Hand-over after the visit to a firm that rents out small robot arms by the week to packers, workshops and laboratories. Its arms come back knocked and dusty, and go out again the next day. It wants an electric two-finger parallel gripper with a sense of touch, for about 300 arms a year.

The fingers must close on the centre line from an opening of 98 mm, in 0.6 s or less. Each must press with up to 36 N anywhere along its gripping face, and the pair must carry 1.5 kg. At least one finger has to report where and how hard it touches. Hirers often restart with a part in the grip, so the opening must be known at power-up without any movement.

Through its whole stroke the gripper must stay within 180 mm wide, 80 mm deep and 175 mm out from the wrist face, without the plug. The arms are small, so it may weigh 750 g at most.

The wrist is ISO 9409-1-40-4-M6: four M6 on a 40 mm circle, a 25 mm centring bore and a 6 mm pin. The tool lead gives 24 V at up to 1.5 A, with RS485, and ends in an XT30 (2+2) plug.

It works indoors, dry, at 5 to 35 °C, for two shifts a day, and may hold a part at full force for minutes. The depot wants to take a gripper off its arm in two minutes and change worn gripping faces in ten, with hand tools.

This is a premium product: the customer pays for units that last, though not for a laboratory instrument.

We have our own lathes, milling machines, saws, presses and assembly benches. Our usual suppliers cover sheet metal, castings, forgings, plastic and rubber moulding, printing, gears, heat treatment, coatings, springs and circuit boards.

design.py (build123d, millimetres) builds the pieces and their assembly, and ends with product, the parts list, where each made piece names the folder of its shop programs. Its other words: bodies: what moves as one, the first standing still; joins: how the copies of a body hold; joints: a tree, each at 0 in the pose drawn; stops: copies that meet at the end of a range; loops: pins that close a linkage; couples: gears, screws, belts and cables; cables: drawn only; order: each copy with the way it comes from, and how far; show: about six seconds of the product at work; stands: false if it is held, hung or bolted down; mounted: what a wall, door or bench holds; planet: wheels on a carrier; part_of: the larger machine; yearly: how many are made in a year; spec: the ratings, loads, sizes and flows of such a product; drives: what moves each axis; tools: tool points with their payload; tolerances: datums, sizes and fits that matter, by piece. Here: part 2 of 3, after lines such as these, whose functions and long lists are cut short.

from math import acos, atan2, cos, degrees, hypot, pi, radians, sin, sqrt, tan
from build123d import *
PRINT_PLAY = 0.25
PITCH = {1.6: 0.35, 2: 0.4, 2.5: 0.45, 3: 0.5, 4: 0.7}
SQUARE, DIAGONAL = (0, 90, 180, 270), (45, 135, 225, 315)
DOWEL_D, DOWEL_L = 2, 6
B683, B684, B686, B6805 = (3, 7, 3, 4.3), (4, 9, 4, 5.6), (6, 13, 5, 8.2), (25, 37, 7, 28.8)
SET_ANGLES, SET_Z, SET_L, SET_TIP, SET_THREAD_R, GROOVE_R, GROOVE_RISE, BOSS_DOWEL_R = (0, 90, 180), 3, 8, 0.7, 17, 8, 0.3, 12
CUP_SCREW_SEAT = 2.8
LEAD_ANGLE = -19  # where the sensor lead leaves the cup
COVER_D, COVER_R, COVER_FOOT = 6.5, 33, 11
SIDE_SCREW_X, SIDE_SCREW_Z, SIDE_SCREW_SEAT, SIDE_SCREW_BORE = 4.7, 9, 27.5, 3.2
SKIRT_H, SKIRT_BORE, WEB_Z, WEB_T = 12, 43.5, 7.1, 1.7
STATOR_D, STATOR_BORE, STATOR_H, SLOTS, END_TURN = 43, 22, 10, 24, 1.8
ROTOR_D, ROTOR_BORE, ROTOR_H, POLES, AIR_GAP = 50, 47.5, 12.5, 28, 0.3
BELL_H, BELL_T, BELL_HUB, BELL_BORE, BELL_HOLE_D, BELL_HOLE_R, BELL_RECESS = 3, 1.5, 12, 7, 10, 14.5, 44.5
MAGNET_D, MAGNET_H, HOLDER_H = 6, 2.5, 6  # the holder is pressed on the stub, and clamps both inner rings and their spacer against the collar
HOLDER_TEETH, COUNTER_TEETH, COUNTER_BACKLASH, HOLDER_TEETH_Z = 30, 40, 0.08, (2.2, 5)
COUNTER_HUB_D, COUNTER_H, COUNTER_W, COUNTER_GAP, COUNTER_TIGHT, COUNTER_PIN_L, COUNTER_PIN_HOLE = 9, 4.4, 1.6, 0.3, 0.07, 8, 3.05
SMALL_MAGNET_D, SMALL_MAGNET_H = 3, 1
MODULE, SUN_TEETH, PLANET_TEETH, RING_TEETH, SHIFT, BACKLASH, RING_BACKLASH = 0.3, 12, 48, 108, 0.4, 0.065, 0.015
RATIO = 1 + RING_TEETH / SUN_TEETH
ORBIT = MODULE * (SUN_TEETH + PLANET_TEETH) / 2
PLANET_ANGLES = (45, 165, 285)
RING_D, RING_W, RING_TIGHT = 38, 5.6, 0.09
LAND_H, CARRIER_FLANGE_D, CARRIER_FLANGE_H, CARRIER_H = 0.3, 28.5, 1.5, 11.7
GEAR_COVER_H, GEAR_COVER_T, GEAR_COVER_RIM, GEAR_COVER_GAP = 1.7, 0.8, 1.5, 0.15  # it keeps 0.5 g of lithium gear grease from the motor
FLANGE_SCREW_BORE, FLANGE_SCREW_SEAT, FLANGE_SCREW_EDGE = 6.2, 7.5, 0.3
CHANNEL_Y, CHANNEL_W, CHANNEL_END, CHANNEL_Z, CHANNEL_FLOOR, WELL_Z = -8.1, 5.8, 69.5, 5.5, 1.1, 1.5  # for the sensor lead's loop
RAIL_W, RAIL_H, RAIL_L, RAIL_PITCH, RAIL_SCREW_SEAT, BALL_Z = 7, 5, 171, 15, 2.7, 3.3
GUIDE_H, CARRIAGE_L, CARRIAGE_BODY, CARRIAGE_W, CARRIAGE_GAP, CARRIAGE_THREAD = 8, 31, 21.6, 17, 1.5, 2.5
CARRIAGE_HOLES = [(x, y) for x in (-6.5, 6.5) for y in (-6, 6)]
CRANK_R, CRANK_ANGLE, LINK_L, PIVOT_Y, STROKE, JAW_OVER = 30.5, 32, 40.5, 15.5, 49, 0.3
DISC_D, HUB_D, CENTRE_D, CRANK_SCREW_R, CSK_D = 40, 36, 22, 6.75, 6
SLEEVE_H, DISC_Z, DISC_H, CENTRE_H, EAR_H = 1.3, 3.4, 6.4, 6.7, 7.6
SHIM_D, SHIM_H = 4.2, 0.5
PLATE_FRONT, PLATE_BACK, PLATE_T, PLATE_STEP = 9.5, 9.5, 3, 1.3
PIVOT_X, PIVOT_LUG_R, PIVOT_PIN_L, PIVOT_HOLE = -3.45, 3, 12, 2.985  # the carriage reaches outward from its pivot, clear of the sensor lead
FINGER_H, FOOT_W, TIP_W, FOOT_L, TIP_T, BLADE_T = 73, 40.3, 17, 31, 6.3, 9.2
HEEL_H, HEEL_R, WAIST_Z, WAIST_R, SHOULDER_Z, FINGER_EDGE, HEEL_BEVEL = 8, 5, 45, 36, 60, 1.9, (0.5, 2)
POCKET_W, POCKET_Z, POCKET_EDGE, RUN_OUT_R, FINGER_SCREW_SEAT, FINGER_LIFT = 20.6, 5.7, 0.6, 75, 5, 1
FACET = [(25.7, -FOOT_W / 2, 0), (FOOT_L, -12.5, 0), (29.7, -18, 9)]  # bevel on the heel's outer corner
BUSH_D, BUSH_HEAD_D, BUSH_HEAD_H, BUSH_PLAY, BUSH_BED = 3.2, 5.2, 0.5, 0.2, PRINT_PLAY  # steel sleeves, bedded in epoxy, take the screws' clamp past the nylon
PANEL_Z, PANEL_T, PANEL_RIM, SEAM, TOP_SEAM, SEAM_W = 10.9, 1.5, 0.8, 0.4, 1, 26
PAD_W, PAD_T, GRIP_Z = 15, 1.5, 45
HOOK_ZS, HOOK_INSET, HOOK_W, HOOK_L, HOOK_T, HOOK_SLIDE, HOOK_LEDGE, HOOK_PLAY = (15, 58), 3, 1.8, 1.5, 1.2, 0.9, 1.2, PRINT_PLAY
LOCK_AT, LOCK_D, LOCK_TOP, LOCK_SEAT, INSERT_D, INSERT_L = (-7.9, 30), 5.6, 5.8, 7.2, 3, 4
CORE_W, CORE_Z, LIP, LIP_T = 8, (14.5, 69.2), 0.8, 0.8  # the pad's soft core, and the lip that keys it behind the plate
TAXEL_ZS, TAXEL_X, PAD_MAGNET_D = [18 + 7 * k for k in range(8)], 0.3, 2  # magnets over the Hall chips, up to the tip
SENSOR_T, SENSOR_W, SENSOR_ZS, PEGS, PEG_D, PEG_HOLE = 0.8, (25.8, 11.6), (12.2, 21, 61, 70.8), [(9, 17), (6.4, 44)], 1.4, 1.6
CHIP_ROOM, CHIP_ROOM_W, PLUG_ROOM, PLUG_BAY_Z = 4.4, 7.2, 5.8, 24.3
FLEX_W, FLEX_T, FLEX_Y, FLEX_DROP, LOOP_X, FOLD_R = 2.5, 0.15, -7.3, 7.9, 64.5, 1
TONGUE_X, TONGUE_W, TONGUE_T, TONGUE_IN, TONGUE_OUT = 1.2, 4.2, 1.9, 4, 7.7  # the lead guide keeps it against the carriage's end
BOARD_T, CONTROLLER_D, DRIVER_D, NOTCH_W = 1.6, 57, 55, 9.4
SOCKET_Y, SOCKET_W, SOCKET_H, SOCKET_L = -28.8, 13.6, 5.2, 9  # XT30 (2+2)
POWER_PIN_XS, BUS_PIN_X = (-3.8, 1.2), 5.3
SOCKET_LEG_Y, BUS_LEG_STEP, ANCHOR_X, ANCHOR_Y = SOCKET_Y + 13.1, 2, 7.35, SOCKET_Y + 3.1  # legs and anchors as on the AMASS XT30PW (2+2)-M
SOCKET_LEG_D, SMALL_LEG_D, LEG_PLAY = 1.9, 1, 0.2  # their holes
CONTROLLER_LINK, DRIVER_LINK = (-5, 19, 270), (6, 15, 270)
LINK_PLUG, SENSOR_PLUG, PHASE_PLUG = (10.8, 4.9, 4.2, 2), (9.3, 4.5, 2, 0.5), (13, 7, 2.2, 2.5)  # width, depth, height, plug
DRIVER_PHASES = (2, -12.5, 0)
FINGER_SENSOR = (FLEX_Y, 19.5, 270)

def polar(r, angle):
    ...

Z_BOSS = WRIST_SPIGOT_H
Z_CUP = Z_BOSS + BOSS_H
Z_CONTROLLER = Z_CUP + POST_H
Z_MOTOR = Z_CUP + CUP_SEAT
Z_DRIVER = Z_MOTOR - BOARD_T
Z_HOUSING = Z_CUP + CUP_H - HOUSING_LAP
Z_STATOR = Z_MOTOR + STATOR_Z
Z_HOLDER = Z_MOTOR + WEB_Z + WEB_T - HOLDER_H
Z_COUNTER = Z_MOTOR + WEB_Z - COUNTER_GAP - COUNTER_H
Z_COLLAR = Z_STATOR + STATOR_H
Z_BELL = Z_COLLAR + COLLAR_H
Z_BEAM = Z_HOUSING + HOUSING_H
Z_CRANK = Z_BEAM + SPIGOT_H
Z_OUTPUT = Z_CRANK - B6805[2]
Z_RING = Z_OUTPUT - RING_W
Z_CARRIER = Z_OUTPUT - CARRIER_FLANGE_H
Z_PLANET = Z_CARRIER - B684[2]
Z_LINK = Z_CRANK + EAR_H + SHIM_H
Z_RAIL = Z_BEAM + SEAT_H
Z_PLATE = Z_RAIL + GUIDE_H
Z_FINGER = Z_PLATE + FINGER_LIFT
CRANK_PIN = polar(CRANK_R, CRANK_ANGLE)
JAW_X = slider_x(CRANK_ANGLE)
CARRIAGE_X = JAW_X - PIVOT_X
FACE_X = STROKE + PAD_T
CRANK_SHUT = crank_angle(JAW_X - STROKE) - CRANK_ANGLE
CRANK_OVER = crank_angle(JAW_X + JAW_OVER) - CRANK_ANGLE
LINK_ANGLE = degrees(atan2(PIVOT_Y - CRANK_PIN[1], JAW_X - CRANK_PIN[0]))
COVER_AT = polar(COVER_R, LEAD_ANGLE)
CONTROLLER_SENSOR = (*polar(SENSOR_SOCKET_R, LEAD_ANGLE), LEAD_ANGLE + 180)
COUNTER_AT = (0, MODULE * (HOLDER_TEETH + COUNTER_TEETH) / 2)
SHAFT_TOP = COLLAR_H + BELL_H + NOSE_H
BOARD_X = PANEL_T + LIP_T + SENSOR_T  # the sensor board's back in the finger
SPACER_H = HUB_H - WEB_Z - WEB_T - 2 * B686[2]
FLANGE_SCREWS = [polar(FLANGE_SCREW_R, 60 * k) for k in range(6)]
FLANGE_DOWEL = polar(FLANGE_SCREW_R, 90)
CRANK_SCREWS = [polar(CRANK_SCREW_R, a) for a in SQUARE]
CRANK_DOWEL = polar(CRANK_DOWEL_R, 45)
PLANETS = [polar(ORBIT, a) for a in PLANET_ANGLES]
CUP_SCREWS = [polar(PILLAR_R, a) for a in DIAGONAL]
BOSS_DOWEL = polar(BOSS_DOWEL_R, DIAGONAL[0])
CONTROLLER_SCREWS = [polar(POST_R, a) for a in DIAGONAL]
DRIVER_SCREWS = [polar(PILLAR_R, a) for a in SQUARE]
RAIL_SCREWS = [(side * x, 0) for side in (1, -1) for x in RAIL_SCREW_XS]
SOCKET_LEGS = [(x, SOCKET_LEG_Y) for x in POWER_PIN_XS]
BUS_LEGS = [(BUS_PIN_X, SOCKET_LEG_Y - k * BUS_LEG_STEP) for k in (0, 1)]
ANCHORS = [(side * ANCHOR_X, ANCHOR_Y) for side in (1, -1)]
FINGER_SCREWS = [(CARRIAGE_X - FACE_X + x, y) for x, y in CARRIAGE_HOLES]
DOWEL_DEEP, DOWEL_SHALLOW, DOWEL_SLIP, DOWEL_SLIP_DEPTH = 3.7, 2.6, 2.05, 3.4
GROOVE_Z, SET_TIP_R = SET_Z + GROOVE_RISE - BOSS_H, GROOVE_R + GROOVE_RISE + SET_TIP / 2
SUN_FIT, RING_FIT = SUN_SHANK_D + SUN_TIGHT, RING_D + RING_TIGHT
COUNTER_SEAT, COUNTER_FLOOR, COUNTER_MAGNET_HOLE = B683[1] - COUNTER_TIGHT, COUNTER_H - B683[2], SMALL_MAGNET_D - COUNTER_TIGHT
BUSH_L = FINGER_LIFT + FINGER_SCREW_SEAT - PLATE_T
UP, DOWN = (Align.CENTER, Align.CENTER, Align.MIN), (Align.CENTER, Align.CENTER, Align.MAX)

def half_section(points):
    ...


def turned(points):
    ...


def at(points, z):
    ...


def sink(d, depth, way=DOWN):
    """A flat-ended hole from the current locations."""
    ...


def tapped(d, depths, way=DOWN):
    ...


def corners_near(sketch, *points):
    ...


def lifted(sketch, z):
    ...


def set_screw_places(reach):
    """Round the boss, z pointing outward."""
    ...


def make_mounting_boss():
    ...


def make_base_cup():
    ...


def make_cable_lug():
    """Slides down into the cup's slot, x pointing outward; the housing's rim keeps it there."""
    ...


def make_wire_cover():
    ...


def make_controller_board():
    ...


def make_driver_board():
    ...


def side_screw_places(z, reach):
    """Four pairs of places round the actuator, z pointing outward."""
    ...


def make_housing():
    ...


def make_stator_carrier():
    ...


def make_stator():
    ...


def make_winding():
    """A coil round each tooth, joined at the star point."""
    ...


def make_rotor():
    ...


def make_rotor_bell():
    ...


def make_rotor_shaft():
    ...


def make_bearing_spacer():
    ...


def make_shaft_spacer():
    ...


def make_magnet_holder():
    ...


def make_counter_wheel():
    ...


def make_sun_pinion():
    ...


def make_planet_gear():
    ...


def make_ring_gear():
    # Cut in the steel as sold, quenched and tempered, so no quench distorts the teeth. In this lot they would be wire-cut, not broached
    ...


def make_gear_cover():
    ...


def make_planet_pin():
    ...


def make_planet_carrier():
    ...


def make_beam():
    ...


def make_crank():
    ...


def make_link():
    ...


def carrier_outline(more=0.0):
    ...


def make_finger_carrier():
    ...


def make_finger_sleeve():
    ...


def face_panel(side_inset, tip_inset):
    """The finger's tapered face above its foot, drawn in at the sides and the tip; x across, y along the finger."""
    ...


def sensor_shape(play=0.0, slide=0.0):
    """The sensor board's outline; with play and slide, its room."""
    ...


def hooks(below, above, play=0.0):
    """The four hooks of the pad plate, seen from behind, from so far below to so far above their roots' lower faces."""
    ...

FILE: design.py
def make_finger():
    over_carriage, toe = (CARRIAGE_X - FACE_X, 0), PANEL_T + HOOK_LEDGE
    with BuildPart() as finger:
        with BuildSketch(Plane.XZ) as side:
            Polygon((0, 0), (FOOT_L, 0), (FOOT_L, HEEL_H), (BLADE_T, WAIST_Z), (BLADE_T, SHOULDER_Z), (TIP_T, FINGER_H), (0, FINGER_H), align=None)
            fillet(corners_near(side, (BLADE_T, WAIST_Z)), WAIST_R)
            fillet(corners_near(side, (BLADE_T, SHOULDER_Z)), 12)
            fillet(corners_near(side, (FOOT_L, HEEL_H)), HEEL_R)
            fillet(corners_near(side, (TIP_T, FINGER_H)), 2.2)
        extrude(amount=FOOT_W, both=True)
        with BuildSketch(Plane.YZ):
            Polygon((-FOOT_W / 2, 0), (FOOT_W / 2, 0), (TIP_W / 2, FINGER_H), (-TIP_W / 2, FINGER_H), align=None)
        extrude(amount=FOOT_L + 1, mode=Mode.INTERSECT)
        fillet([e for e in finger.edges() if abs(e.center().Y) > 1 and e.center().X > 0.1 and e.center().Z > 0.1], FINGER_EDGE)
        a, b, c = map(Vector, FACET)
        with BuildSketch(Plane(a, z_dir=(b - a).cross(c - a))):
            Circle(18)
        extrude(amount=8, mode=Mode.SUBTRACT)
        with BuildSketch(Plane.XZ):
            Polygon((FOOT_L - HEEL_BEVEL[0], 0), (FOOT_L, 0), (FOOT_L, HEEL_BEVEL[1]), align=None)
        extrude(amount=FOOT_W, both=True, mode=Mode.SUBTRACT)
        # Pocket between the ribs; the bevel of its rim runs out toward the waist
        with BuildSketch(Plane.XY.offset(POCKET_Z)):
            with Locations((BLADE_T + FOOT_L / 2 + 0.05, 0)):
                RectangleRounded(FOOT_L, POCKET_W, 0.8)
        extrude(amount=FINGER_H, mode=Mode.SUBTRACT)
        with BuildLine(Plane.XZ) as rim:
            Polyline((FOOT_L, POCKET_Z), (FOOT_L, HEEL_H), (BLADE_T, WAIST_Z), (BLADE_T, FINGER_H))
            fillet(rim.vertices().sort_by(Axis.Z)[1], HEEL_R)
            fillet(rim.vertices().sort_by(Axis.Z)[-2], RUN_OUT_R)
        with BuildSketch(Plane.XY.offset(POCKET_Z)):
            with Locations((FOOT_L, POCKET_W / 2), (FOOT_L, -POCKET_W / 2)):
                RegularPolygon(POCKET_EDGE, 4)
        sweep(path=rim.wire().trim(0, 0.6), mode=Mode.SUBTRACT)
        with BuildSketch(Plane.XZ):
            with Locations((FOOT_L, POCKET_Z)):
                RegularPolygon(POCKET_EDGE, 4)
        extrude(amount=POCKET_W / 2, both=True, mode=Mode.SUBTRACT)
        # Seat for the carrier, sleeves and dowel; the sleeves' heads hold the nylon down through their bed of epoxy
        extrude(carrier_outline(PRINT_PLAY).moved(Location(over_carriage)), PLATE_T - FINGER_LIFT, dir=(0, 0, 1), mode=Mode.SUBTRACT)
        with at(FINGER_SCREWS, FINGER_SCREW_SEAT - BUSH_HEAD_H - BUSH_BED):
            sink(BUSH_D + BUSH_PLAY, POCKET_Z)
            sink(BUSH_HEAD_D + PRINT_PLAY, BUSH_BED + BUSH_L + BUSH_HEAD_H, UP)
        with at([over_carriage], POCKET_Z):
            sink(DOWEL_D + 0.2, POCKET_Z)
        # Recess for the pad plate; behind it rooms for the board, its chips and its socket
        extrude(Plane.YZ * face_panel(PANEL_RIM, PANEL_RIM), PANEL_T, mode=Mode.SUBTRACT)
        extrude(Plane.YZ * sensor_shape(PRINT_PLAY, HOOK_SLIDE), BOARD_X, mode=Mode.SUBTRACT)
        extrude(Plane.YZ * chip_room(PRINT_PLAY, HOOK_SLIDE), CHIP_ROOM, mode=Mode.SUBTRACT)
        with BuildSketch(Plane.YZ):
            with Locations((FLEX_Y, SENSOR_ZS[0])):
                Rectangle(SENSOR_PLUG[0] + 2 * PRINT_PLAY, PLUG_BAY_Z - SENSOR_ZS[0], align=(Align.CENTER, Align.MIN))
        extrude(amount=PLUG_ROOM, mode=Mode.SUBTRACT)
        # Windows and undercuts for the plate's hooks, and the way of its screw
        reach = HOOK_L + HOOK_SLIDE + PRINT_PLAY
        extrude(Plane.YZ * hooks(HOOK_PLAY, reach, PRINT_PLAY), toe, mode=Mode.SUBTRACT)
        extrude(Plane.YZ.offset(toe) * hooks(HOOK_SLIDE + PRINT_PLAY, reach, PRINT_PLAY), HOOK_PLAY + HOOK_T + PRINT_PLAY, mode=Mode.SUBTRACT)
        with BuildSketch(Plane.YZ):
            with Locations((LOCK_AT[0], LOCK_AT[1] + HOOK_SLIDE / 2)):
                SlotCenterToCenter(HOOK_SLIDE, LOCK_D + 2 * PRINT_PLAY, rotation=90)
        extrude(amount=LOCK_TOP, mode=Mode.SUBTRACT)
        with Locations(Plane.YZ.location * Pos(*LOCK_AT, LOCK_SEAT)):
            sink(2.4, LOCK_SEAT)
            sink(4.2, BLADE_T, UP)
        # Socket of the lead guide, and the lead's slot behind it
        with Locations((TONGUE_X + TONGUE_T / 2, FLEX_Y, 0)):
            Box(TONGUE_T, TONGUE_W + PRINT_PLAY, TONGUE_IN, align=UP, mode=Mode.SUBTRACT)
        with Locations((BOARD_X + 0.6, FLEX_Y, 0)):
            Box(1.2, FLEX_W + 1, SENSOR_ZS[0], align=UP, mode=Mode.SUBTRACT)
    return finger.part


def make_lead_guide():
    """Bonded in the sensing finger's foot; the origin is the middle of the socket's mouth."""
    with BuildPart() as guide:
        with Locations((0, 0, -TONGUE_OUT)):
            Box(TONGUE_T, TONGUE_W, TONGUE_OUT + TONGUE_IN, align=UP)
        chamfer(guide.edges().filter_by(Axis.Y), 0.3)
    return guide.part


def pad_core(more):
    with BuildSketch() as core:
        with Locations((0, sum(CORE_Z) / 2)):
            RectangleRounded(CORE_W + 2 * more, CORE_Z[1] - CORE_Z[0] + 2 * more, 2 + more)
    return core.sketch


def chip_room(play=0.0, slide=0.0):
    """The strip behind the board that its chips take; with play and slide, their room."""
    with BuildSketch() as room:
        with Locations((0, (sum(CORE_Z) + slide) / 2)):
            Rectangle(CHIP_ROOM_W + 2 * play, CORE_Z[1] - CORE_Z[0] + 2 * play + slide)
    return room.sketch


def sensor_outline():
    """Notched for the plate's screw boss."""
    with BuildSketch() as outline:
        add(sensor_shape())
        with Locations((LOCK_AT[0] - LOCK_D / 2, LOCK_AT[1])):
            SlotCenterToCenter(LOCK_D, LOCK_D + 2 * PRINT_PLAY, mode=Mode.SUBTRACT)
    return outline.sketch


def make_pad_plate():
    """Lies in the finger's face: x across, y along the finger, z into it."""
    toe = PANEL_T + HOOK_LEDGE + HOOK_PLAY
    with BuildPart() as plate:
        extrude(face_panel(PANEL_RIM + SEAM, PANEL_RIM + TOP_SEAM), PANEL_T)
        with Locations((0, PANEL_Z, 0)):
            Box(SEAM_W, 2 * SEAM, PANEL_T, align=UP, mode=Mode.SUBTRACT)
        # Land and pegs for the board, hooks, and the boss of the insert
        extrude(lifted(sensor_shape(), PANEL_T), LIP_T)
        with at(PEGS, PANEL_T + LIP_T):
            Cylinder(PEG_D / 2, SENSOR_T - 0.1, align=UP)
        extrude(lifted(hooks(0, HOOK_L), PANEL_T), toe - PANEL_T)
        extrude(lifted(hooks(HOOK_SLIDE, HOOK_L), toe), HOOK_T)
        with at([LOCK_AT], LOCK_TOP):
            Cylinder(LOCK_D / 2, LOCK_TOP - PANEL_T, align=DOWN)
            sink(INSERT_D, INSERT_L + 0.5)
        extrude(pad_core(0), PANEL_T, mode=Mode.SUBTRACT)
        extrude(lifted(pad_core(LIP), PANEL_T), LIP_T, mode=Mode.SUBTRACT)
    return plate.part


def make_pad():
    """Moulded through the pad plate's window, flush with the land behind."""
    z0, z1 = PANEL_Z + SEAM + 0.1, FINGER_H - PANEL_RIM - TOP_SEAM - 0.2
    with BuildPart() as pad:
        with BuildSketch():
            with Locations((0, (z0 + z1) / 2)):
                RectangleRounded(PAD_W - 0.4, z1 - z0, 1)
        extrude(amount=-PAD_T)
        fillet(pad.edges().group_by(Axis.Z)[0], 0.5)
        extrude(pad_core(0), PANEL_T)
        extrude(lifted(pad_core(LIP), PANEL_T), LIP_T)
        with at([(0, z) for z in TAXEL_ZS], TAXEL_X):
            sink(PAD_MAGNET_D + 0.05, PANEL_T + LIP_T, UP)
    return pad.part


def make_sensor_board():
    with BuildPart() as board:
        extrude(sensor_outline(), SENSOR_T)
        with at(PEGS, SENSOR_T):
            sink(PEG_HOLE, SENSOR_T)
    return board.part


def make_blank_insert():
    """Backs the pad of the plain finger."""
    with BuildPart() as blank:
        add(make_sensor_board())
        extrude(lifted(chip_room(), SENSOR_T), CHIP_ROOM - BOARD_X)  # spine on the floor of the chips' room
        with BuildSketch():  # the far peg goes into a slot
            with Locations(PEGS[1]):
                SlotCenterToCenter(2 * PRINT_PLAY, PEG_HOLE, rotation=90)
        extrude(amount=SENSOR_T, mode=Mode.SUBTRACT)
    return blank.part


# ---------------------------------------------------------------- bought parts


def make_rail():
    with BuildPart() as rail:
        with BuildSketch(Plane.YZ):
            Rectangle(RAIL_W, RAIL_H, align=(Align.CENTER, Align.MIN))
            chamfer(vertices(), 0.2)
            with Locations((-RAIL_W / 2 - 0.25, BALL_Z), (RAIL_W / 2 + 0.25, BALL_Z)):
                Circle(0.8, mode=Mode.SUBTRACT)
        extrude(amount=RAIL_L / 2, both=True)
        with Locations((0, 0, RAIL_H)), GridLocations(RAIL_PITCH, 0, 11, 1):
            sink(2.4, RAIL_H)
            sink(4.2, RAIL_H - RAIL_SCREW_SEAT)
    return rail.part


def make_carriage():
    """The origin is on the rail's underside."""
    with BuildPart() as carriage:
        with Locations((0, 0, CARRIAGE_GAP)):
            Box(CARRIAGE_BODY, CARRIAGE_W, GUIDE_H - CARRIAGE_GAP, align=UP)
            Box(CARRIAGE_L, CARRIAGE_W - 0.4, GUIDE_H - CARRIAGE_GAP - 0.3, align=UP)
        Box(CARRIAGE_L, RAIL_W + 0.1, RAIL_H + 0.1, align=UP, mode=Mode.SUBTRACT)
        with Locations((0, -RAIL_W / 2 - 0.25, BALL_Z), (0, RAIL_W / 2 + 0.25, BALL_Z)):
            Cylinder(0.78, CARRIAGE_L, rotation=(0, 90, 0))  # rows of balls
        with at(CARRIAGE_HOLES, GUIDE_H):
            tapped(2, (CARRIAGE_THREAD, CARRIAGE_THREAD + 0.3))
    return carriage.part


def make_inner_ring(bearing):
    bore, _, width, ring = bearing
    return turned([(bore / 2, 0), (ring / 2, 0), (ring / 2, width), (bore / 2, width)])


def make_outer_ring(bearing):
    # One solid with its balls and shields
    _, outside, width, ring = bearing
    shield, race = ring / 2 + 0.05, (outside + ring) / 4 + (outside - ring) / 10
    return turned([(shield, 0.3), (race, 0.3), (race, 0), (outside / 2, 0), (outside / 2, width), (race, width), (race, width - 0.3), (shield, width - 0.3)])


def make_cap_screw(d, length, head_d, head_h, key):
    with BuildPart() as screw:
        revolve(half_section([(0, -length), (d / 2, -length, d / 8), (d / 2, 0), (head_d / 2, 0), (head_d / 2, head_h, d / 12), (0, head_h)]), Axis.Z)
        with BuildSketch(Plane.XY.offset(head_h)):
            RegularPolygon(key / 2, 6, major_radius=False)
        extrude(amount=-0.55 * head_h, mode=Mode.SUBTRACT)
    return screw.part


def make_button_screw(d, length, head_d, head_h, key):
    with BuildPart() as screw:
        with BuildSketch(Plane.XZ):
            with BuildLine():
                Polyline((0.65 * key, head_h), (0, head_h), (0, -length), (0.38 * d, -length), (d / 2, d / 8 - length), (d / 2, 0), (head_d / 2, 0), (head_d / 2, 0.25))
                RadiusArc((head_d / 2, 0.25), (0.65 * key, head_h), -0.6 * head_d)
            make_face()
        revolve(axis=Axis.Z)
        with BuildSketch(Plane.XY.offset(head_h)):
            RegularPolygon(key / 2, 6, major_radius=False)
        extrude(amount=-0.6 * head_h, mode=Mode.SUBTRACT)
    return screw.part


def make_countersunk_screw(d, length, head_d):
    """With a cross recess; the origin is the middle of the head's top."""
    rim = (CSK_D - head_d) / 2
    with BuildPart() as screw:
        revolve(half_section([(0, -length), (d / 2, -length, d / 8), (d / 2, -rim - (head_d - d) / 2), (head_d / 2, -rim), (head_d / 2, 0), (0, 0)]), Axis.Z)
        for plane in (Plane.XZ, Plane.YZ):
            with BuildSketch(plane):
                Polygon((-d / 2, 0), (-0.4, -d / 2), (0.4, -d / 2), (d / 2, 0), align=None)
            extrude(amount=0.3, both=True, mode=Mode.SUBTRACT)
    return screw.part


def make_set_screw():
    """M3 with a cone point; the origin is the middle of its top."""
    with BuildPart() as screw:
        revolve(half_section([(0, -SET_L), (SET_TIP / 2, -SET_L), (1.5, 1.5 - SET_TIP / 2 - SET_L), (1.5, 0, 0.3), (0, 0)]), Axis.Z)
        with BuildSketch():
            RegularPolygon(0.75, 6, major_radius=False)
        extrude(amount=-2, mode=Mode.SUBTRACT)
    return screw.part


def make_pin(d, length, edge):
    return turned([(0, 0), (d / 2, 0, edge), (d / 2, length, edge), (0, length)])


def make_washer(bore, outside, height):
    return turned([(bore / 2, 0), (outside / 2, 0), (outside / 2, height), (bore / 2, height)])


def make_socket():
    """XT30 (2+2) shell, in the controller's x and y."""
    with BuildPart() as socket:
        with BuildSketch(Plane.XZ.offset(-SOCKET_Y)):
            with Locations((0, SOCKET_H / 2)):
                RectangleRounded(SOCKET_W, SOCKET_H, 0.8)
        extrude(amount=-SOCKET_L)
        with BuildSketch(Plane.XZ.offset(-SOCKET_Y)):
            with Locations((sum(POWER_PIN_XS) / 2, SOCKET_H / 2)):
                RectangleRounded(9.8, SOCKET_H - 1, 1)
            with Locations((BUS_PIN_X, SOCKET_H / 2)):
                RectangleRounded(2, SOCKET_H - 1, 0.4)
        extrude(amount=-5.5, mode=Mode.SUBTRACT)
        with Locations(*[(x - x / ANCHOR_X * 0.2, y, 0) for x, y in ANCHORS]):  # ears of the anchors
            Box(2, 2, 2, align=UP)
        for contact in socket_contacts():
            add(contact, mode=Mode.SUBTRACT)
    return socket.part


def make_socket_pin(hole, d, height, length):
    """A contact that runs toward -y from its leg; the origin is where the leg enters the board."""
    leg = hole - LEG_PLAY
    with BuildPart() as pin:
        with Locations((0, d / 2, height)):
            Cylinder(d / 2, length + d / 2, rotation=(90, 0, 0), align=UP)
        fillet(pin.edges().filter_by(GeomType.CIRCLE).sort_by(Axis.Y)[0], 0.4 * d)
        with Locations((0, 0, height)):
            Cylinder(leg / 2, height + BOARD_T + 0.6, align=DOWN)
    return pin.part


def socket_contacts():
    """Two power pins, the upper and the lower bus pin, and two anchors, in the controller's x and y."""
    power, anchor = make_socket_pin(SOCKET_LEG_D, 2, SOCKET_H / 2, SOCKET_LEG_Y - SOCKET_Y - 0.5), make_pin(SMALL_LEG_D - LEG_PLAY, BOARD_T + 2, 0.1)
    return [*[Pos(x, y) * power for x, y in SOCKET_LEGS],
            *[Pos(x, y) * make_socket_pin(SMALL_LEG_D, 0.9, SOCKET_H / 2 + z, y - SOCKET_Y - 2.5) for (x, y), z in zip(BUS_LEGS, (1, -1))],
            *[Pos(x, y, -BOARD_T - 0.6) * anchor for x, y in ANCHORS]]


def make_connector(width, depth, height, plug):
    # A side-entry header and its plug or slider as one solid, the lead leaving toward +x
    with BuildPart() as connector:
        Box(depth, width, height, align=UP)
        with Locations((depth / 2 + plug / 2, 0, height / 2)):
            Box(plug, width - 1.2, height - 0.6)
    return connector.part


def on_board(place, z, under=False):
    x, y, facing = place
    return Pos(x, y, z) * Rot(0, 0, facing) * Rot(180 * under, 0, 0)


def mouth(location, plug, across=0):
    """Where a lead leaves its plug, and which way."""
    point, way = (location * Pos(plug[1] / 2 + plug[3], across, plug[2] / 2)).position, location.x_axis.direction
    return tuple(point), tuple(way)


SIDES = [Rot(0, 0, 0), Rot(0, 0, 180)]  # the sensing jaw, and the plain one
CRANKED = Rot(0, 0, CRANK_ANGLE)
GEARED = Rot(0, 0, CRANK_ANGLE + PLANET_ANGLES[0])
FINGER = Pos(FACE_X, 0, Z_FINGER)
PANEL = FINGER * Plane.YZ.location
SENSOR = PANEL * Pos(0, 0, PANEL_T + LIP_T)
PLUG_CONTROLLER_LINK = on_board(CONTROLLER_LINK, Z_CONTROLLER + BOARD_T)
PLUG_DRIVER_LINK = on_board(DRIVER_LINK, Z_DRIVER, under=True)
PLUG_CONTROLLER_SENSOR = on_board(CONTROLLER_SENSOR, Z_CONTROLLER + BOARD_T)
PLUG_FINGER_SENSOR = SENSOR * on_board(FINGER_SENSOR, SENSOR_T)
PLUG_PHASES = on_board(DRIVER_PHASES, Z_MOTOR)

if __name__ == "__main__":
    inner = {b: make_inner_ring(b) for b in (B683, B684, B686, B6805)}
    outer = {b: make_outer_ring(b) for b in inner}
    set_screw, cup_screw = make_set_screw(), make_cap_screw(2.5, 20, 4.5, 2.5, 2)
    board_screw, rail_screw, finger_screw = (make_cap_screw(2, length, 3.8, 2, 1.5) for length in (5, 6, 8))
    side_screw, pivot_screw = make_cap_screw(1.6, 4, 3, 1.6, 1.5), make_cap_screw(3, 10, 5.5, 2, 2)
    flange_screw, crank_screw = make_button_screw(3, 12, 5.7, 1.65, 2), make_countersunk_screw(3, 8, 5.5)
    dowel, pivot_pin = make_pin(DOWEL_D, DOWEL_L, 0.2), make_pin(B683[0], PIVOT_PIN_L, 0.3)
    small_magnet, pad_magnet = (make_pin(d, SMALL_MAGNET_H, 0.15) for d in (SMALL_MAGNET_D, PAD_MAGNET_D))
    shim, insert, sleeve, contacts = make_washer(3.05, SHIM_D, SHIM_H), make_washer(2, INSERT_D, -INSERT_L), make_finger_sleeve(), socket_contacts()
    planet, planet_pin, link, carriage = make_planet_gear(), make_planet_pin(), make_link(), make_carriage()
    finger, finger_carrier, pad_plate, pad = make_finger(), make_finger_carrier(), make_pad_plate(), make_pad()
    link_plug, sensor_plug = make_connector(*LINK_PLUG), make_connector(*SENSOR_PLUG)
    rotor_bearings = [Pos(0, 0, Z_MOTOR + WEB_Z + WEB_T), Pos(0, 0, Z_COLLAR - B686[2])]
    planets = [CRANKED * Pos(x, y, Z_PLANET) for x, y in PLANETS]
    eyes = [side * Pos(x, y, Z_LINK + z) for side in SIDES for x, y in (CRANK_PIN, (JAW_X, PIVOT_Y)) for z in (0, B683[2])]
    counter_bearing = Pos(*COUNTER_AT, Z_COUNTER + COUNTER_FLOOR)
    assembly = Compound(children=[
        Pos(0, 0, Z_HOUSING) * make_housing(),  # Housing-1
        Pos(0, 0, Z_BOSS) * make_mounting_boss(),  # Mounting boss-1
        *[Pos(0, 0, Z_BOSS) * place * set_screw for place in set_screw_places(SET_TIP_R + SET_L)],  # Set screw
        Pos(0, 0, Z_CUP) * make_base_cup(),  # Base cup-1
        *[Pos(x, y, Z_CUP + CUP_SCREW_SEAT) * Rot(180, 0, 0) * cup_screw for x, y in CUP_SCREWS],  # Cup screw
        Pos(0, 0, Z_CUP) * Rot(0, 0, LEAD_ANGLE) * make_cable_lug(),  # Cable lug-1
        Pos(*COVER_AT, Z_CUP + COVER_FOOT) * make_wire_cover(),  # Wire cover-1
        Pos(0, 0, Z_CONTROLLER) * make_controller_board(),  # Controller board-1
        Pos(0, 0, Z_CONTROLLER + BOARD_T) * make_socket(),  # Socket-1
        *[Pos(0, 0, Z_CONTROLLER + BOARD_T) * pin for pin in contacts[:2]],  # Socket pin
        Pos(0, 0, Z_CONTROLLER + BOARD_T) * contacts[2],  # Upper bus pin-1
        Pos(0, 0, Z_CONTROLLER + BOARD_T) * contacts[3],  # Lower bus pin-1
        *[Pos(0, 0, Z_CONTROLLER + BOARD_T) * pin for pin in contacts[4:]],  # Socket anchor
        Pos(0, 0, Z_DRIVER) * make_driver_board(),  # Driver board-1
        *[Pos(x, y, Z_CONTROLLER + BOARD_T) * board_screw for x, y in CONTROLLER_SCREWS],  # Board screw
        *[Pos(x, y, Z_DRIVER) * Rot(180, 0, 0) * board_screw for x, y in DRIVER_SCREWS],  # Board screw
        *[place * link_plug for place in (PLUG_CONTROLLER_LINK, PLUG_DRIVER_LINK)],  # Link connector
        *[place * sensor_plug for place in (PLUG_CONTROLLER_SENSOR, PLUG_FINGER_SENSOR)],  # Sensor connector
        PLUG_PHASES * make_connector(*PHASE_PLUG),  # Phase connector-1
        Pos(0, 0, Z_MOTOR) * make_stator_carrier(),  # Stator carrier-1
        *[place * side_screw for place in side_screw_places(Z_HOUSING + SIDE_SCREW_Z, SIDE_SCREW_SEAT)],  # Side screw
        Pos(0, 0, Z_STATOR) * make_stator(),  # Stator-1

        Pos(0, 0, Z_STATOR) * make_winding(),  # Stator winding-1
        *[place * outer[B686] for place in rotor_bearings],  # Rotor bearing outer
        *[place * inner[B686] for place in rotor_bearings],  # Rotor bearing inner
        Pos(0, 0, Z_COLLAR - B686[2] - SPACER_H) * make_bearing_spacer(),  # Bearing spacer-1
        Pos(0, 0, Z_COLLAR - B686[2] - SPACER_H) * make_shaft_spacer(),  # Shaft spacer-1
        Pos(0, 0, Z_COLLAR) * make_rotor_shaft(),  # Rotor shaft-1
        Pos(0, 0, Z_BELL) * make_rotor_bell(),  # Rotor bell-1
        Pos(0, 0, Z_BELL + BELL_H - BELL_T - ROTOR_H) * make_rotor(),  # Rotor-1
        Pos(0, 0, Z_HOLDER) * Rot(0, 0, 90) * make_magnet_holder(),  # Magnet holder-1
        Pos(0, 0, Z_HOLDER) * make_pin(MAGNET_D, MAGNET_H, 0.2),  # Encoder magnet-1
        Pos(*COUNTER_AT, Z_COUNTER) * Rot(0, 0, 270 + 180 / COUNTER_TEETH) * make_counter_wheel(),  # Counter wheel-1
        Pos(*COUNTER_AT, Z_COUNTER) * small_magnet,  # Counter magnet-1
        counter_bearing * outer[B683],  # Counter bearing outer-1
        counter_bearing * inner[B683],  # Counter bearing inner-1
        counter_bearing * make_pin(B683[0], COUNTER_PIN_L, 0.3),  # Counter pin-1
        Pos(0, 0, Z_COLLAR + SHAFT_TOP) * GEARED * make_sun_pinion(),  # Sun pinion-1
        *[place * Rot(0, 0, PLANET_ANGLES[0] + 180 / PLANET_TEETH) * planet for place in planets],  # Planet gear
        *[place * outer[B684] for place in planets],  # Planet bearing outer
        *[place * inner[B684] for place in planets],  # Planet bearing inner
        *[place * planet_pin for place in planets],  # Planet pin
        Pos(0, 0, Z_RING) * GEARED * Rot(0, 0, 180 / RING_TEETH) * make_ring_gear(),  # Ring gear-1
        Pos(0, 0, Z_RING - GEAR_COVER_H) * make_gear_cover(),  # Gear cover-1
        Pos(0, 0, Z_CARRIER) * CRANKED * make_planet_carrier(),  # Planet carrier-1
        Pos(0, 0, Z_OUTPUT) * outer[B6805],  # Output bearing outer-1
        Pos(0, 0, Z_OUTPUT) * inner[B6805],  # Output bearing inner-1
        Pos(0, 0, Z_BEAM) * make_beam(),  # Beam-1
        *[Pos(x, y, Z_BEAM + FLANGE_SCREW_SEAT) * flange_screw for x, y in FLANGE_SCREWS],  # Flange screw
        Pos(*FLANGE_DOWEL, Z_BEAM - DOWEL_DEEP) * dowel,  # Dowel-1
        CRANKED * Pos(*CRANK_DOWEL, Z_CARRIER + CARRIER_H - DOWEL_DEEP) * dowel,  # Dowel-2
        *[side * Pos(CARRIAGE_X, 0, Z_PLATE + 0.2) * dowel for side in SIDES],  # Dowel
        Pos(*BOSS_DOWEL, Z_CUP - DOWEL_DEEP) * dowel,  # Dowel-5
        Pos(0, 0, Z_CRANK) * CRANKED * make_crank(),  # Crank-1
        *[CRANKED * Pos(x, y, Z_CRANK + CENTRE_H) * crank_screw for x, y in CRANK_SCREWS],  # Crank screw
        *[side * Pos(*CRANK_PIN, Z_LINK) * Rot(0, 0, LINK_ANGLE) * link for side in SIDES],  # Link
        *[place * outer[B683] for place in eyes],  # Link bearing outer
        *[place * inner[B683] for place in eyes],  # Link bearing inner
        *[side * Pos(*CRANK_PIN, Z_LINK + 2 * B683[2]) * shim for side in SIDES],  # Pivot shim
        *[side * Pos(*CRANK_PIN, Z_LINK + 2 * B683[2] + SHIM_H) * pivot_screw for side in SIDES],  # Pivot screw
        Pos(0, 0, Z_RAIL) * make_rail(),  # Rail-1
        *[Pos(x, y, Z_RAIL + RAIL_SCREW_SEAT) * rail_screw for x, y in RAIL_SCREWS],  # Rail screw
        *[side * Pos(CARRIAGE_X, 0, Z_RAIL) * carriage for side in SIDES],  # Carriage
        *[side * Pos(CARRIAGE_X, 0, Z_PLATE) * finger_carrier for side in SIDES],  # Finger carrier
        *[side * Pos(JAW_X, PIVOT_Y, Z_PLATE + PLATE_T - PIVOT_PIN_L) * pivot_pin for side in SIDES],  # Pivot pin
        *[side * FINGER * finger for side in SIDES],  # Finger
        *[side * FINGER * Pos(x, y, FINGER_SCREW_SEAT - BUSH_L) * sleeve for side in SIDES for x, y in FINGER_SCREWS],  # Finger sleeve
        *[side * FINGER * Pos(x, y, FINGER_SCREW_SEAT) * finger_screw for side in SIDES for x, y in FINGER_SCREWS],  # Finger screw
        *[side * PANEL * pad_plate for side in SIDES],  # Pad plate
        *[side * PANEL * Pos(*LOCK_AT, LOCK_TOP) * insert for side in SIDES],  # Plate insert
        *[side * PANEL * Pos(*LOCK_AT, LOCK_SEAT) * board_screw for side in SIDES],  # Plate screw
        *[side * PANEL * pad for side in SIDES],  # Pad
        *[PANEL * Pos(0, z, TAXEL_X) * pad_magnet for z in TAXEL_ZS],  # Pad magnet
        SENSOR * make_sensor_board(),  # Sensor board-1
        SIDES[1] * SENSOR * make_blank_insert(),  # Blank insert-1
        FINGER * Pos(TONGUE_X + TONGUE_T / 2, FLEX_Y, 0) * make_lead_guide(),  # Lead guide-1
    ])


def copies(name, *numbers):
    return [f"{name}-{n}" for n in numbers]


def fours(name, n):
    """The four copies that belong to jaw n."""
    return copies(name, *range(4 * n - 3, 4 * n + 1))


def made(name, material, finish):
    return {name: {"folder": name.lower().replace(" ", "_"), "material": material, "finish": finish}}


def male(d, start, end):
    return [{"male": True, "d": d, "pitch": PITCH[d], "from": [0, 0, start], "to": [0, 0, end]}]


def put(names, way=None, travel=None, **more):
    return {"put": [names] if isinstance(names, str) else names, **({"from": way, "travel": travel} if way else {}), **more}


def bearing(name, n):
    return [f"{name} bearing outer-{n}", f"{name} bearing inner-{n}"]


ABOVE, BELOW = [0, 0, 1], [0, 0, -1]
AL6061, AL7075, GEAR_STEEL = "aluminium 6061-T6", "aluminium 7075-T6", "alloy steel 42CrMo4"
ANODISED, NYLON = "#2a2a2c anodised aluminium", "#2e2e30 plastic"
GUIDE = "miniature ball guide IKO MLG7, 171 long, with two long carriages"
STATOR = "frameless brushless motor stator 4310, 24 slots, 24 V, 3 A rated, 5 A peak"
XT30 = "XT30PW (2+2) right-angle through-hole board socket, 15 A"
JAWS = ((1, 1, "sensing"), (2, -1, "plain"))  # copy, side, name
PAD_MAGNETS = copies("Pad magnet", *range(1, len(TAXEL_ZS) + 1))
SOCKET_CONTACTS = [*copies("Socket pin", 1, 2), "Upper bus pin-1", "Lower bus pin-1", *copies("Socket anchor", 1, 2)]


def turned_by(side, point):
    return [side * point[0], side * point[1], point[2]]


def back(end):
    return list(end[0]), [-v for v in end[1]]


def link_lead():
    """Six cores in one sleeve, with a loop that lets the cup down far enough to reach the plugs."""
    r, y, z = DRIVER_LINK[0], -9, Z_DRIVER - LINK_PLUG[2] / 2
    return [["frame", *mouth(PLUG_CONTROLLER_LINK, LINK_PLUG)], ["frame", [-r, 2, z - 2.5], [0, -1, 0]], ["frame", [-r, y, z - 1], [0, -1, 0]],
            ["frame", [0, y - r, z], [1, 0, 0]], ["frame", [r, y, z], [0, 1, 0]], ["frame", *back(mouth(PLUG_DRIVER_LINK, LINK_PLUG))]]


def phase_lead(across, r):
    """A quarter turn inside the skirt, long enough to plug in before the driver is screwed on, then up through a vent."""
    return [["frame", *mouth(PLUG_PHASES, PHASE_PLUG, across)], *[["frame", [*polar(r, a), Z_MOTOR + 3], [*polar(1, a + 90), 0]] for a in (-18, 5, 26)],
            ["frame", [*polar(r - 1.4, DIAGONAL[0]), Z_MOTOR + WEB_Z + 1], ABOVE], ["frame", [*polar(r - 1.4, DIAGONAL[0]), Z_STATOR - END_TURN], ABOVE]]


def sensor_lead():
    """A service loop in the cup, up the wire cover into the beam's channel, a rolling loop under the carriage, and up through the finger's foot."""
    outward, start = Rot(0, 0, LEAD_ANGLE), mouth(PLUG_CONTROLLER_SENSOR, SENSOR_PLUG)
    out, z_plug, turn = list(outward.x_axis.direction), start[0][2], 2.5
    radial = lambda reach, z: list((outward * Pos(reach, 0, z)).position)
    x_well, y_well, z_low = COVER_AT[0], CHANNEL_Y - FLEX_W / 2, Z_BEAM + CHANNEL_Z + FLEX_T
    x_finger, z_high = FACE_X + BOARD_X + 2 * FLEX_T, Z_FINGER - FLEX_DROP
    loop_r, r_turn = (z_high - z_low) / 2, hypot(*start[0][:2]) - 1
    return [["frame", *start], ["frame", radial(r_turn - turn, z_plug + turn), ABOVE], ["frame", radial(r_turn, z_plug + 2 * turn), out],
            ["frame", radial(COVER_R - 5, z_plug + 0.5), out], ["frame", radial(COVER_R - 1, z_plug + 4), ABOVE],
            ["frame", [x_well, y_well, Z_BEAM], ABOVE], ["frame", [x_well, y_well, z_low - FOLD_R], ABOVE], ["frame", [x_well + FOLD_R, y_well, z_low], [1, 0, 0]],
            ["frame", [LOOP_X - STROKE / 2, FLEX_Y, z_low], [1, 0, 0]], ["frame", [LOOP_X, FLEX_Y, z_low], [1, 0, 0]],
            ["frame", [LOOP_X + loop_r, FLEX_Y, z_low + loop_r], ABOVE], ["sensing jaw", [LOOP_X, FLEX_Y, z_high], [-1, 0, 0]],
            ["sensing jaw", [x_finger + FOLD_R, FLEX_Y, z_high], [-1, 0, 0]], ["sensing jaw", [x_finger, FLEX_Y, z_high + FOLD_R], ABOVE],
            ["sensing jaw", [x_finger, FLEX_Y, Z_FINGER + SENSOR_ZS[0]], ABOVE], ["sensing jaw", *back(mouth(PLUG_FINGER_SENSOR, SENSOR_PLUG))]]


product = {
    "name": "Brushless two-finger tactile parallel gripper",
    "yearly": 300,
    "pieces": {
        **made("Mounting boss", AL6061, ANODISED), **made("Base cup", AL6061, ANODISED), **made("Cable lug", "PA12", NYLON),
        **made("Wire cover", AL6061, ANODISED), **made("Housing", AL6061, ANODISED), **made("Stator carrier", AL6061, "aluminium"),
        **made("Bearing spacer", AL6061, "aluminium"), **made("Shaft spacer", AL6061, "aluminium"), **made("Rotor shaft", "stainless steel 303", "stainless steel"),
        **made("Rotor bell", AL7075, "aluminium"), **made("Magnet holder", "brass C360", "brass"),
        **made("Sun pinion", GEAR_STEEL, "steel"), **made("Planet gear", GEAR_STEEL, "steel"), **made("Ring gear", GEAR_STEEL, "steel"),
        **made("Planet pin", "steel C45", "steel"), **made("Planet carrier", AL7075, "aluminium"), **made("Gear cover", AL6061, "aluminium"),
        **made("Counter wheel", "acetal (POM)", "white plastic"), **made("Finger sleeve", "free-cutting steel 11SMnPb30", "blackened steel"),
        **made("Beam", AL6061, ANODISED), **made("Crank", AL7075, ANODISED), **made("Link", AL6061, ANODISED),
        **made("Finger carrier", AL7075, ANODISED), **made("Finger", "PA12", NYLON), **made("Pad plate", "PA12", NYLON),
        **made("Pad", "silicone", "#333335 rubber"), **made("Blank insert", "PA12", NYLON), **made("Lead guide", "PA12", NYLON),
        **made("Controller board", "FR4", "black"), **made("Driver board", "FR4", "black"), **made("Sensor board", "FR4", "black"),
        "Stator": {"bought": STATOR, "finish": "steel", "material": "electrical steel M270-35A", "grams": 42},
        "Stator winding": {"bought": STATOR, "finish": "copper", "material": "copper", "grams": 20},
        "Rotor": {"bought": "frameless brushless motor rotor 4310, 28 NdFeB magnets in a steel ring", "finish": "steel", "material": "steel", "grams": 34},
        "Encoder magnet": {"bought": "MAGNET 6x2.5"}, "Counter magnet": {"bought": "MAGNET 3x1"},  # magnetised across their diameters
        "Pad magnet": {"bought": "MAGNET 2x1"},
        "Rail": {"bought": GUIDE, "finish": "stainless steel", "material": "stainless steel", "grams": 37},
        "Carriage": {"bought": GUIDE, "finish": "blackened steel", "material": "stainless steel", "grams": 14,
                     "threads": [{"male": False, "d": 2, "pitch": PITCH[2], "from": [x, y, GUIDE_H], "to": [x, y, GUIDE_H - CARRIAGE_THREAD]} for x, y in CARRIAGE_HOLES]},
        # Shielded, with C3 clearance (8 to 23 um in the small ones), of which the outer ring's press takes 4 to 7
        **{f"{name} bearing {ring}": {"bought": f"BEARING {size}"}
           for name, size in (("Link", 683), ("Counter", 683), ("Planet", 684), ("Rotor", 686), ("Output", 6805)) for ring in ("outer", "inner")},
        "Socket": {"bought": XT30, "finish": "black plastic", "material": "PA6", "grams": 0.8},
        **{name: {"bought": XT30, "finish": "gold", "material": "brass", "grams": grams}
           for name, grams in (("Socket pin", 0.4), ("Upper bus pin", 0.08), ("Lower bus pin", 0.06), ("Socket anchor", 0.02))},
        "Link connector": {"bought": "JST GH 6-way keyed connector, header and plug, 1 A a pin", "finish": "white plastic", "material": "PA6", "grams": 0.4},
        "Sensor connector": {"bought": "Amphenol F32Q 4-way locking ZIF socket for a flex circuit, 0.5 pitch, 0.5 A a pin", "finish": "white plastic", "material": "PA6", "grams": 0.2},
        "Phase connector": {"bought": "Molex Pico-Lock 2.0 4-way keyed connector, header and plug, 6.5 A", "finish": "black plastic", "material": "PA6", "grams": 0.4},
        # Screws and dowels are set with medium threadlocker
        "Set screw": {"bought": "cone-point set screw M3x8 to ISO 4027", "finish": "blackened steel", "material": "steel", "grams": 0.35, "threads": male(3, 0, 1.2 - SET_L)},
        "Cup screw": {"bought": "ISO4762 M2.5x20"}, "Board screw": {"bought": "ISO4762 M2x5"},
        "Plate screw": {"bought": "ISO4762 M2x5", "finish": "blackened steel"}, "Plate insert": {"bought": "INSERT M2x4"},
        "Side screw": {"bought": "ISO4762 M1.6x4", "finish": "stainless steel"}, "Flange screw": {"bought": "ISO7380 M3x12", "finish": "stainless steel"},
        "Rail screw": {"bought": "ISO4762 M2x6", "finish": "stainless steel"}, "Finger screw": {"bought": "ISO4762 M2x8", "finish": "stainless steel"},
        "Crank screw": {"bought": "countersunk cross-recess screw M3x8 to ISO 7046", "finish": "stainless steel", "material": "stainless steel", "grams": 0.5, "threads": male(3, -1.5, -8)},
        "Pivot screw": {"bought": "low-head socket screw M3x10 to DIN 7984", "finish": "stainless steel", "material": "stainless steel", "grams": 0.8, "threads": male(3, 0, -10)},
        "Pivot shim": {"bought": "bearing shim washer 3 x 4.2 x 0.5", "finish": "blackened steel", "material": "steel", "grams": 0.03},
        "Dowel": {"bought": "ISO2338 2x6"}, "Counter pin": {"bought": "ISO2338 3x8"},
        "Pivot pin": {"bought": "hardened and ground dowel pin 3x12 to ISO 8734", "finish": "steel", "material": "bearing steel 100Cr6", "grams": 0.66},
    },
    "bodies": {
        "frame": ["Housing-1"],
        "crank": ["Crank-1", "Planet carrier-1", "Output bearing inner-1", "Dowel-2", *copies("Planet pin", 1, 2, 3), *copies("Planet bearing inner", 1, 2, 3),
                  *copies("Crank screw", 1, 2, 3, 4), *copies("Pivot screw", 1, 2), *copies("Pivot shim", 1, 2), *copies("Link bearing inner", 1, 2, 5, 6)],
        "rotor": ["Rotor-1", "Rotor bell-1", "Rotor shaft-1", "Sun pinion-1", "Magnet holder-1", "Encoder magnet-1", "Shaft spacer-1", *copies("Rotor bearing inner", 1, 2)],
        "counter": ["Counter wheel-1", "Counter magnet-1", "Counter bearing outer-1"],
        **{f"planet {n}": [f"Planet gear-{n}", f"Planet bearing outer-{n}"] for n in (1, 2, 3)},
        **{f"{name} link": [f"Link-{n}", *fours("Link bearing outer", n)] for n, _, name in JAWS},
        **{f"{name} jaw": [*[f"{piece}-{n}" for piece in ("Carriage", "Finger carrier", "Pivot pin", "Finger", "Pad plate", "Plate insert", "Plate screw", "Pad")],
                           f"Dowel-{n + 2}", *fours("Finger screw", n), *fours("Finger sleeve", n), *copies("Link bearing inner", 4 * n - 1, 4 * n),
                           *(["Sensor board-1", "Sensor connector-2", "Lead guide-1", *PAD_MAGNETS] if n == 1 else ["Blank insert-1"])] for n, _, name in JAWS},
    },
    # The ring gear's press carries the output torque, also when the housing is warm
    "tolerances": {"Ring gear": {"features": [{"at": [RING_FIT / 2, 0, RING_W / 2], "size": "h7"}]},
                   "Housing": {"features": [{"at": [RING_D / 2, 0, Z_RING + RING_W / 2 - Z_HOUSING], "size": "H6"}]}},
    # The outer rings in stator carrier, housing, planets and links are pressed in with retaining compound
    "joins": [
        *[[name, "Controller board-1", "solder"] for name in (*SOCKET_CONTACTS, "Link connector-1", "Sensor connector-1")],
        ["Link connector-2", "Driver board-1", "solder"], ["Phase connector-1", "Driver board-1", "solder"], ["Sensor connector-2", "Sensor board-1", "solder"],
        ["Stator-1", "Stator carrier-1", "glue"], ["Rotor-1", "Rotor bell-1", "glue"], ["Encoder magnet-1", "Magnet holder-1", "glue"],
        *[[name, "Rotor shaft-1", "press"] for name in ("Rotor bell-1", "Sun pinion-1", "Magnet holder-1")],
        *[[name, "Stator carrier-1", "press"] for name in copies("Rotor bearing outer", 1, 2)],
        ["Counter pin-1", "Stator carrier-1", "glue"], ["Counter bearing inner-1", "Counter pin-1", "press"],
        *[[name, "Counter wheel-1", "press"] for name in ("Counter bearing outer-1", "Counter magnet-1")],
        # The dowels are m6 in H7, a transition fit that the threadlocker secures
        *[[name, "Housing-1", "press"] for name in ("Ring gear-1", "Output bearing outer-1", "Stator carrier-1", "Dowel-1")], ["Dowel-5", "Mounting boss-1", "press"],
        *[[name, "Planet carrier-1", "press"] for name in ("Dowel-2", *copies("Planet pin", 1, 2, 3))],
        # The carrier slides in by hand, so that the planets are turned into mesh by feel; retaining compound then takes up its play
        ["Output bearing inner-1", "Planet carrier-1", "glue"], ["Gear cover-1", "Housing-1", "glue"],
        *[[f"Planet bearing outer-{n}", f"Planet gear-{n}", "press"] for n in (1, 2, 3)],
        *[[f"Link bearing outer-{k + 1}", f"Link-{k // 4 + 1}", "press"] for k in range(8)],
        *[[f"Link bearing inner-{4 * n - k}", f"Pivot pin-{n}", "press"] for n in (1, 2) for k in (0, 1)],
        *[[name, f"Finger carrier-{n}", "press"] for n in (1, 2) for name in (f"Pivot pin-{n}", f"Dowel-{n + 2}")],
        # The sleeves are set on a flat jig with four pins, their ends flush with the finger's seat; the epoxy takes up the print's scatter
        *[[name, f"Finger-{n}", "glue"] for n in (1, 2) for name in fours("Finger sleeve", n)], ["Lead guide-1", "Finger-1", "glue"],
        # Pad, plate and board are one module, calibrated and changed together; a grip presses the board on the finger, and nothing pulls at its bond
        *[[f"Pad-{n}", f"Pad plate-{n}", "overmould"] for n in (1, 2)], *[[f"Plate insert-{n}", f"Pad plate-{n}", "press"] for n in (1, 2)],
        ["Sensor board-1", "Pad plate-1", "glue"], ["Blank insert-1", "Pad plate-2", "glue"], *[[name, "Pad-1", "glue"] for name in PAD_MAGNETS],
    ],
    "joints": [
        {"name": "crank", "type": "hinge", "on": "frame", "moves": "crank", "at": [0, 0, Z_OUTPUT + B6805[2] / 2], "axis": ABOVE, "range": [CRANK_OVER, CRANK_SHUT]},
        {"name": "rotor", "type": "hinge", "on": "frame", "moves": "rotor", "at": [0, 0, Z_STATOR + 3], "axis": ABOVE},
        {"name": "counter", "type": "hinge", "on": "frame", "moves": "counter", "at": [*COUNTER_AT, Z_COUNTER + COUNTER_FLOOR + B683[2] / 2], "axis": ABOVE},
        *[{"name": f"planet {n + 1}", "type": "hinge", "on": "crank", "moves": f"planet {n + 1}", "at": [*polar(ORBIT, CRANK_ANGLE + a), Z_PLANET + B684[2] / 2], "axis": ABOVE}
          for n, a in enumerate(PLANET_ANGLES)],
        *[{"name": f"{name} link", "type": "hinge", "on": "crank", "moves": f"{name} link", "at": turned_by(side, (*CRANK_PIN, Z_LINK + B683[2])), "axis": ABOVE} for _, side, name in JAWS],
        *[{"name": f"{name} jaw", "type": "slide", "on": "frame", "moves": f"{name} jaw", "at": [side * CARRIAGE_X, 0, Z_RAIL + BALL_Z], "axis": [-side, 0, 0], "range": [-JAW_OVER, STROKE]}
          for _, side, name in JAWS],
    ],
    "loops": [{"between": [f"{name} link", f"{name} jaw"], "at": turned_by(side, (JAW_X, PIVOT_Y, Z_LINK + B683[2])), "axis": ABOVE} for _, side, name in JAWS],
    "couples": [
        {"follows": "rotor", "drive": "crank", "ratio": RATIO, "between": ["Sun pinion-1", "Planet gear-1"], "planet": True},
        *[{"follows": f"planet {n}", "drive": "crank", "ratio": -RING_TEETH / PLANET_TEETH, "between": [f"Planet gear-{n}", "Ring gear-1"], "planet": True} for n in (1, 2, 3)],
        {"follows": "counter", "drive": "rotor", "ratio": -HOLDER_TEETH / COUNTER_TEETH, "between": ["Counter wheel-1", "Magnet holder-1"]},
    ],
    "stops": [{"joint": "crank", "at": CRANK_OVER, "between": ["Crank-1", "Beam-1"]}, {"joint": "crank", "at": CRANK_SHUT, "between": ["Pad-1", "Pad-2"]}],
    # 0.11 N m/A x 10 x 0.92: 3 N m at 3 A, 5 N m at 5 A. Two fingers at 36 N ask 1.2 to 2.3 N m, by the crank's angle;
    # the controller knows that angle from power-up, needs no homing, and limits the torque to suit. The peak only speeds the jaws up.
    # The drive runs backward, so that current tells force; the grip therefore relaxes when the supply is cut.
    "drives": [{"joint": "crank", "by": ["Stator-1", "Rotor-1"], "rated": 3, "peak": 5, "speed": 360, "brake": False}],
    # A carriage of standard length has static ratings of 4.7 N m in pitch and 3.9 in yaw. 36 N pitches it with 1.8 N m at mid-pad and 2.8 at the fingertip,
    # and the link yaws it with 0.56: together 0.53 and 0.73 of the rating. The long carriage's loaded part is 1.5 times as long: 0.35 and 0.49.
    "tools": [{"on": "Pad-1", "at": [STROKE, 0, Z_FINGER + GRIP_Z], "payload_kg": 1.5}],
    # Supply: 24 V from the arm's tool port, 1.35 A at most, on the XT30 (2+2) socket with RS485; the arm's stop circuit cuts it.
    # 24 V rail: socket, 2 A fuse and reverse-polarity transistor on the controller, then two pins of the link lead (2 A) to the driver.
    # 3.3 V rails: one 0.6 A step-down converter on each round board; the controller's also feeds the finger, 25 mA.
    # Motor: DRV8316 bridge on the driver (8 A peak), three phase leads of 0.5 mm2, 3 A rated and 5 A peak. No brake, no fan.
    # Encoders: two MT6701 on the driver, under the rotor's magnet and the counter wheel's; no leads. Controller to driver: serial line in the link lead.
    # Touch sensor: eight MLX90393 on the sensor board, to the controller by the sensor lead: 3.3 V, ground and I2C on one layer of rolled copper.
    # The sensor lead's ends are stiffened to the sockets' 0.3 and no wider; it is threaded through lug, cover, beam and finger. It is taped to the channel's floor beside the well.
    # Its loop rolls with a radius of 6 at half the jaw's speed, between that floor and the carriage's underside.
    "cables": [
        {"d": 2, "finish": "red rubber", "through": link_lead()},
        *[{"d": 1.2, "finish": colour, "through": phase_lead(across, r)} for across, r, colour in ((-1, 20.7, "yellow rubber"), (1, 19.4, "blue rubber"), (3, 18.1, "black rubber"))],
        {"d": FLEX_T, "finish": "black plastic", "through": sensor_lead()},
    ],
    "order": [
        put("Housing-1"), put("Ring gear-1", BELOW, 40), put(bearing("Output", 1), ABOVE, 15), put("Dowel-1", ABOVE, 15),
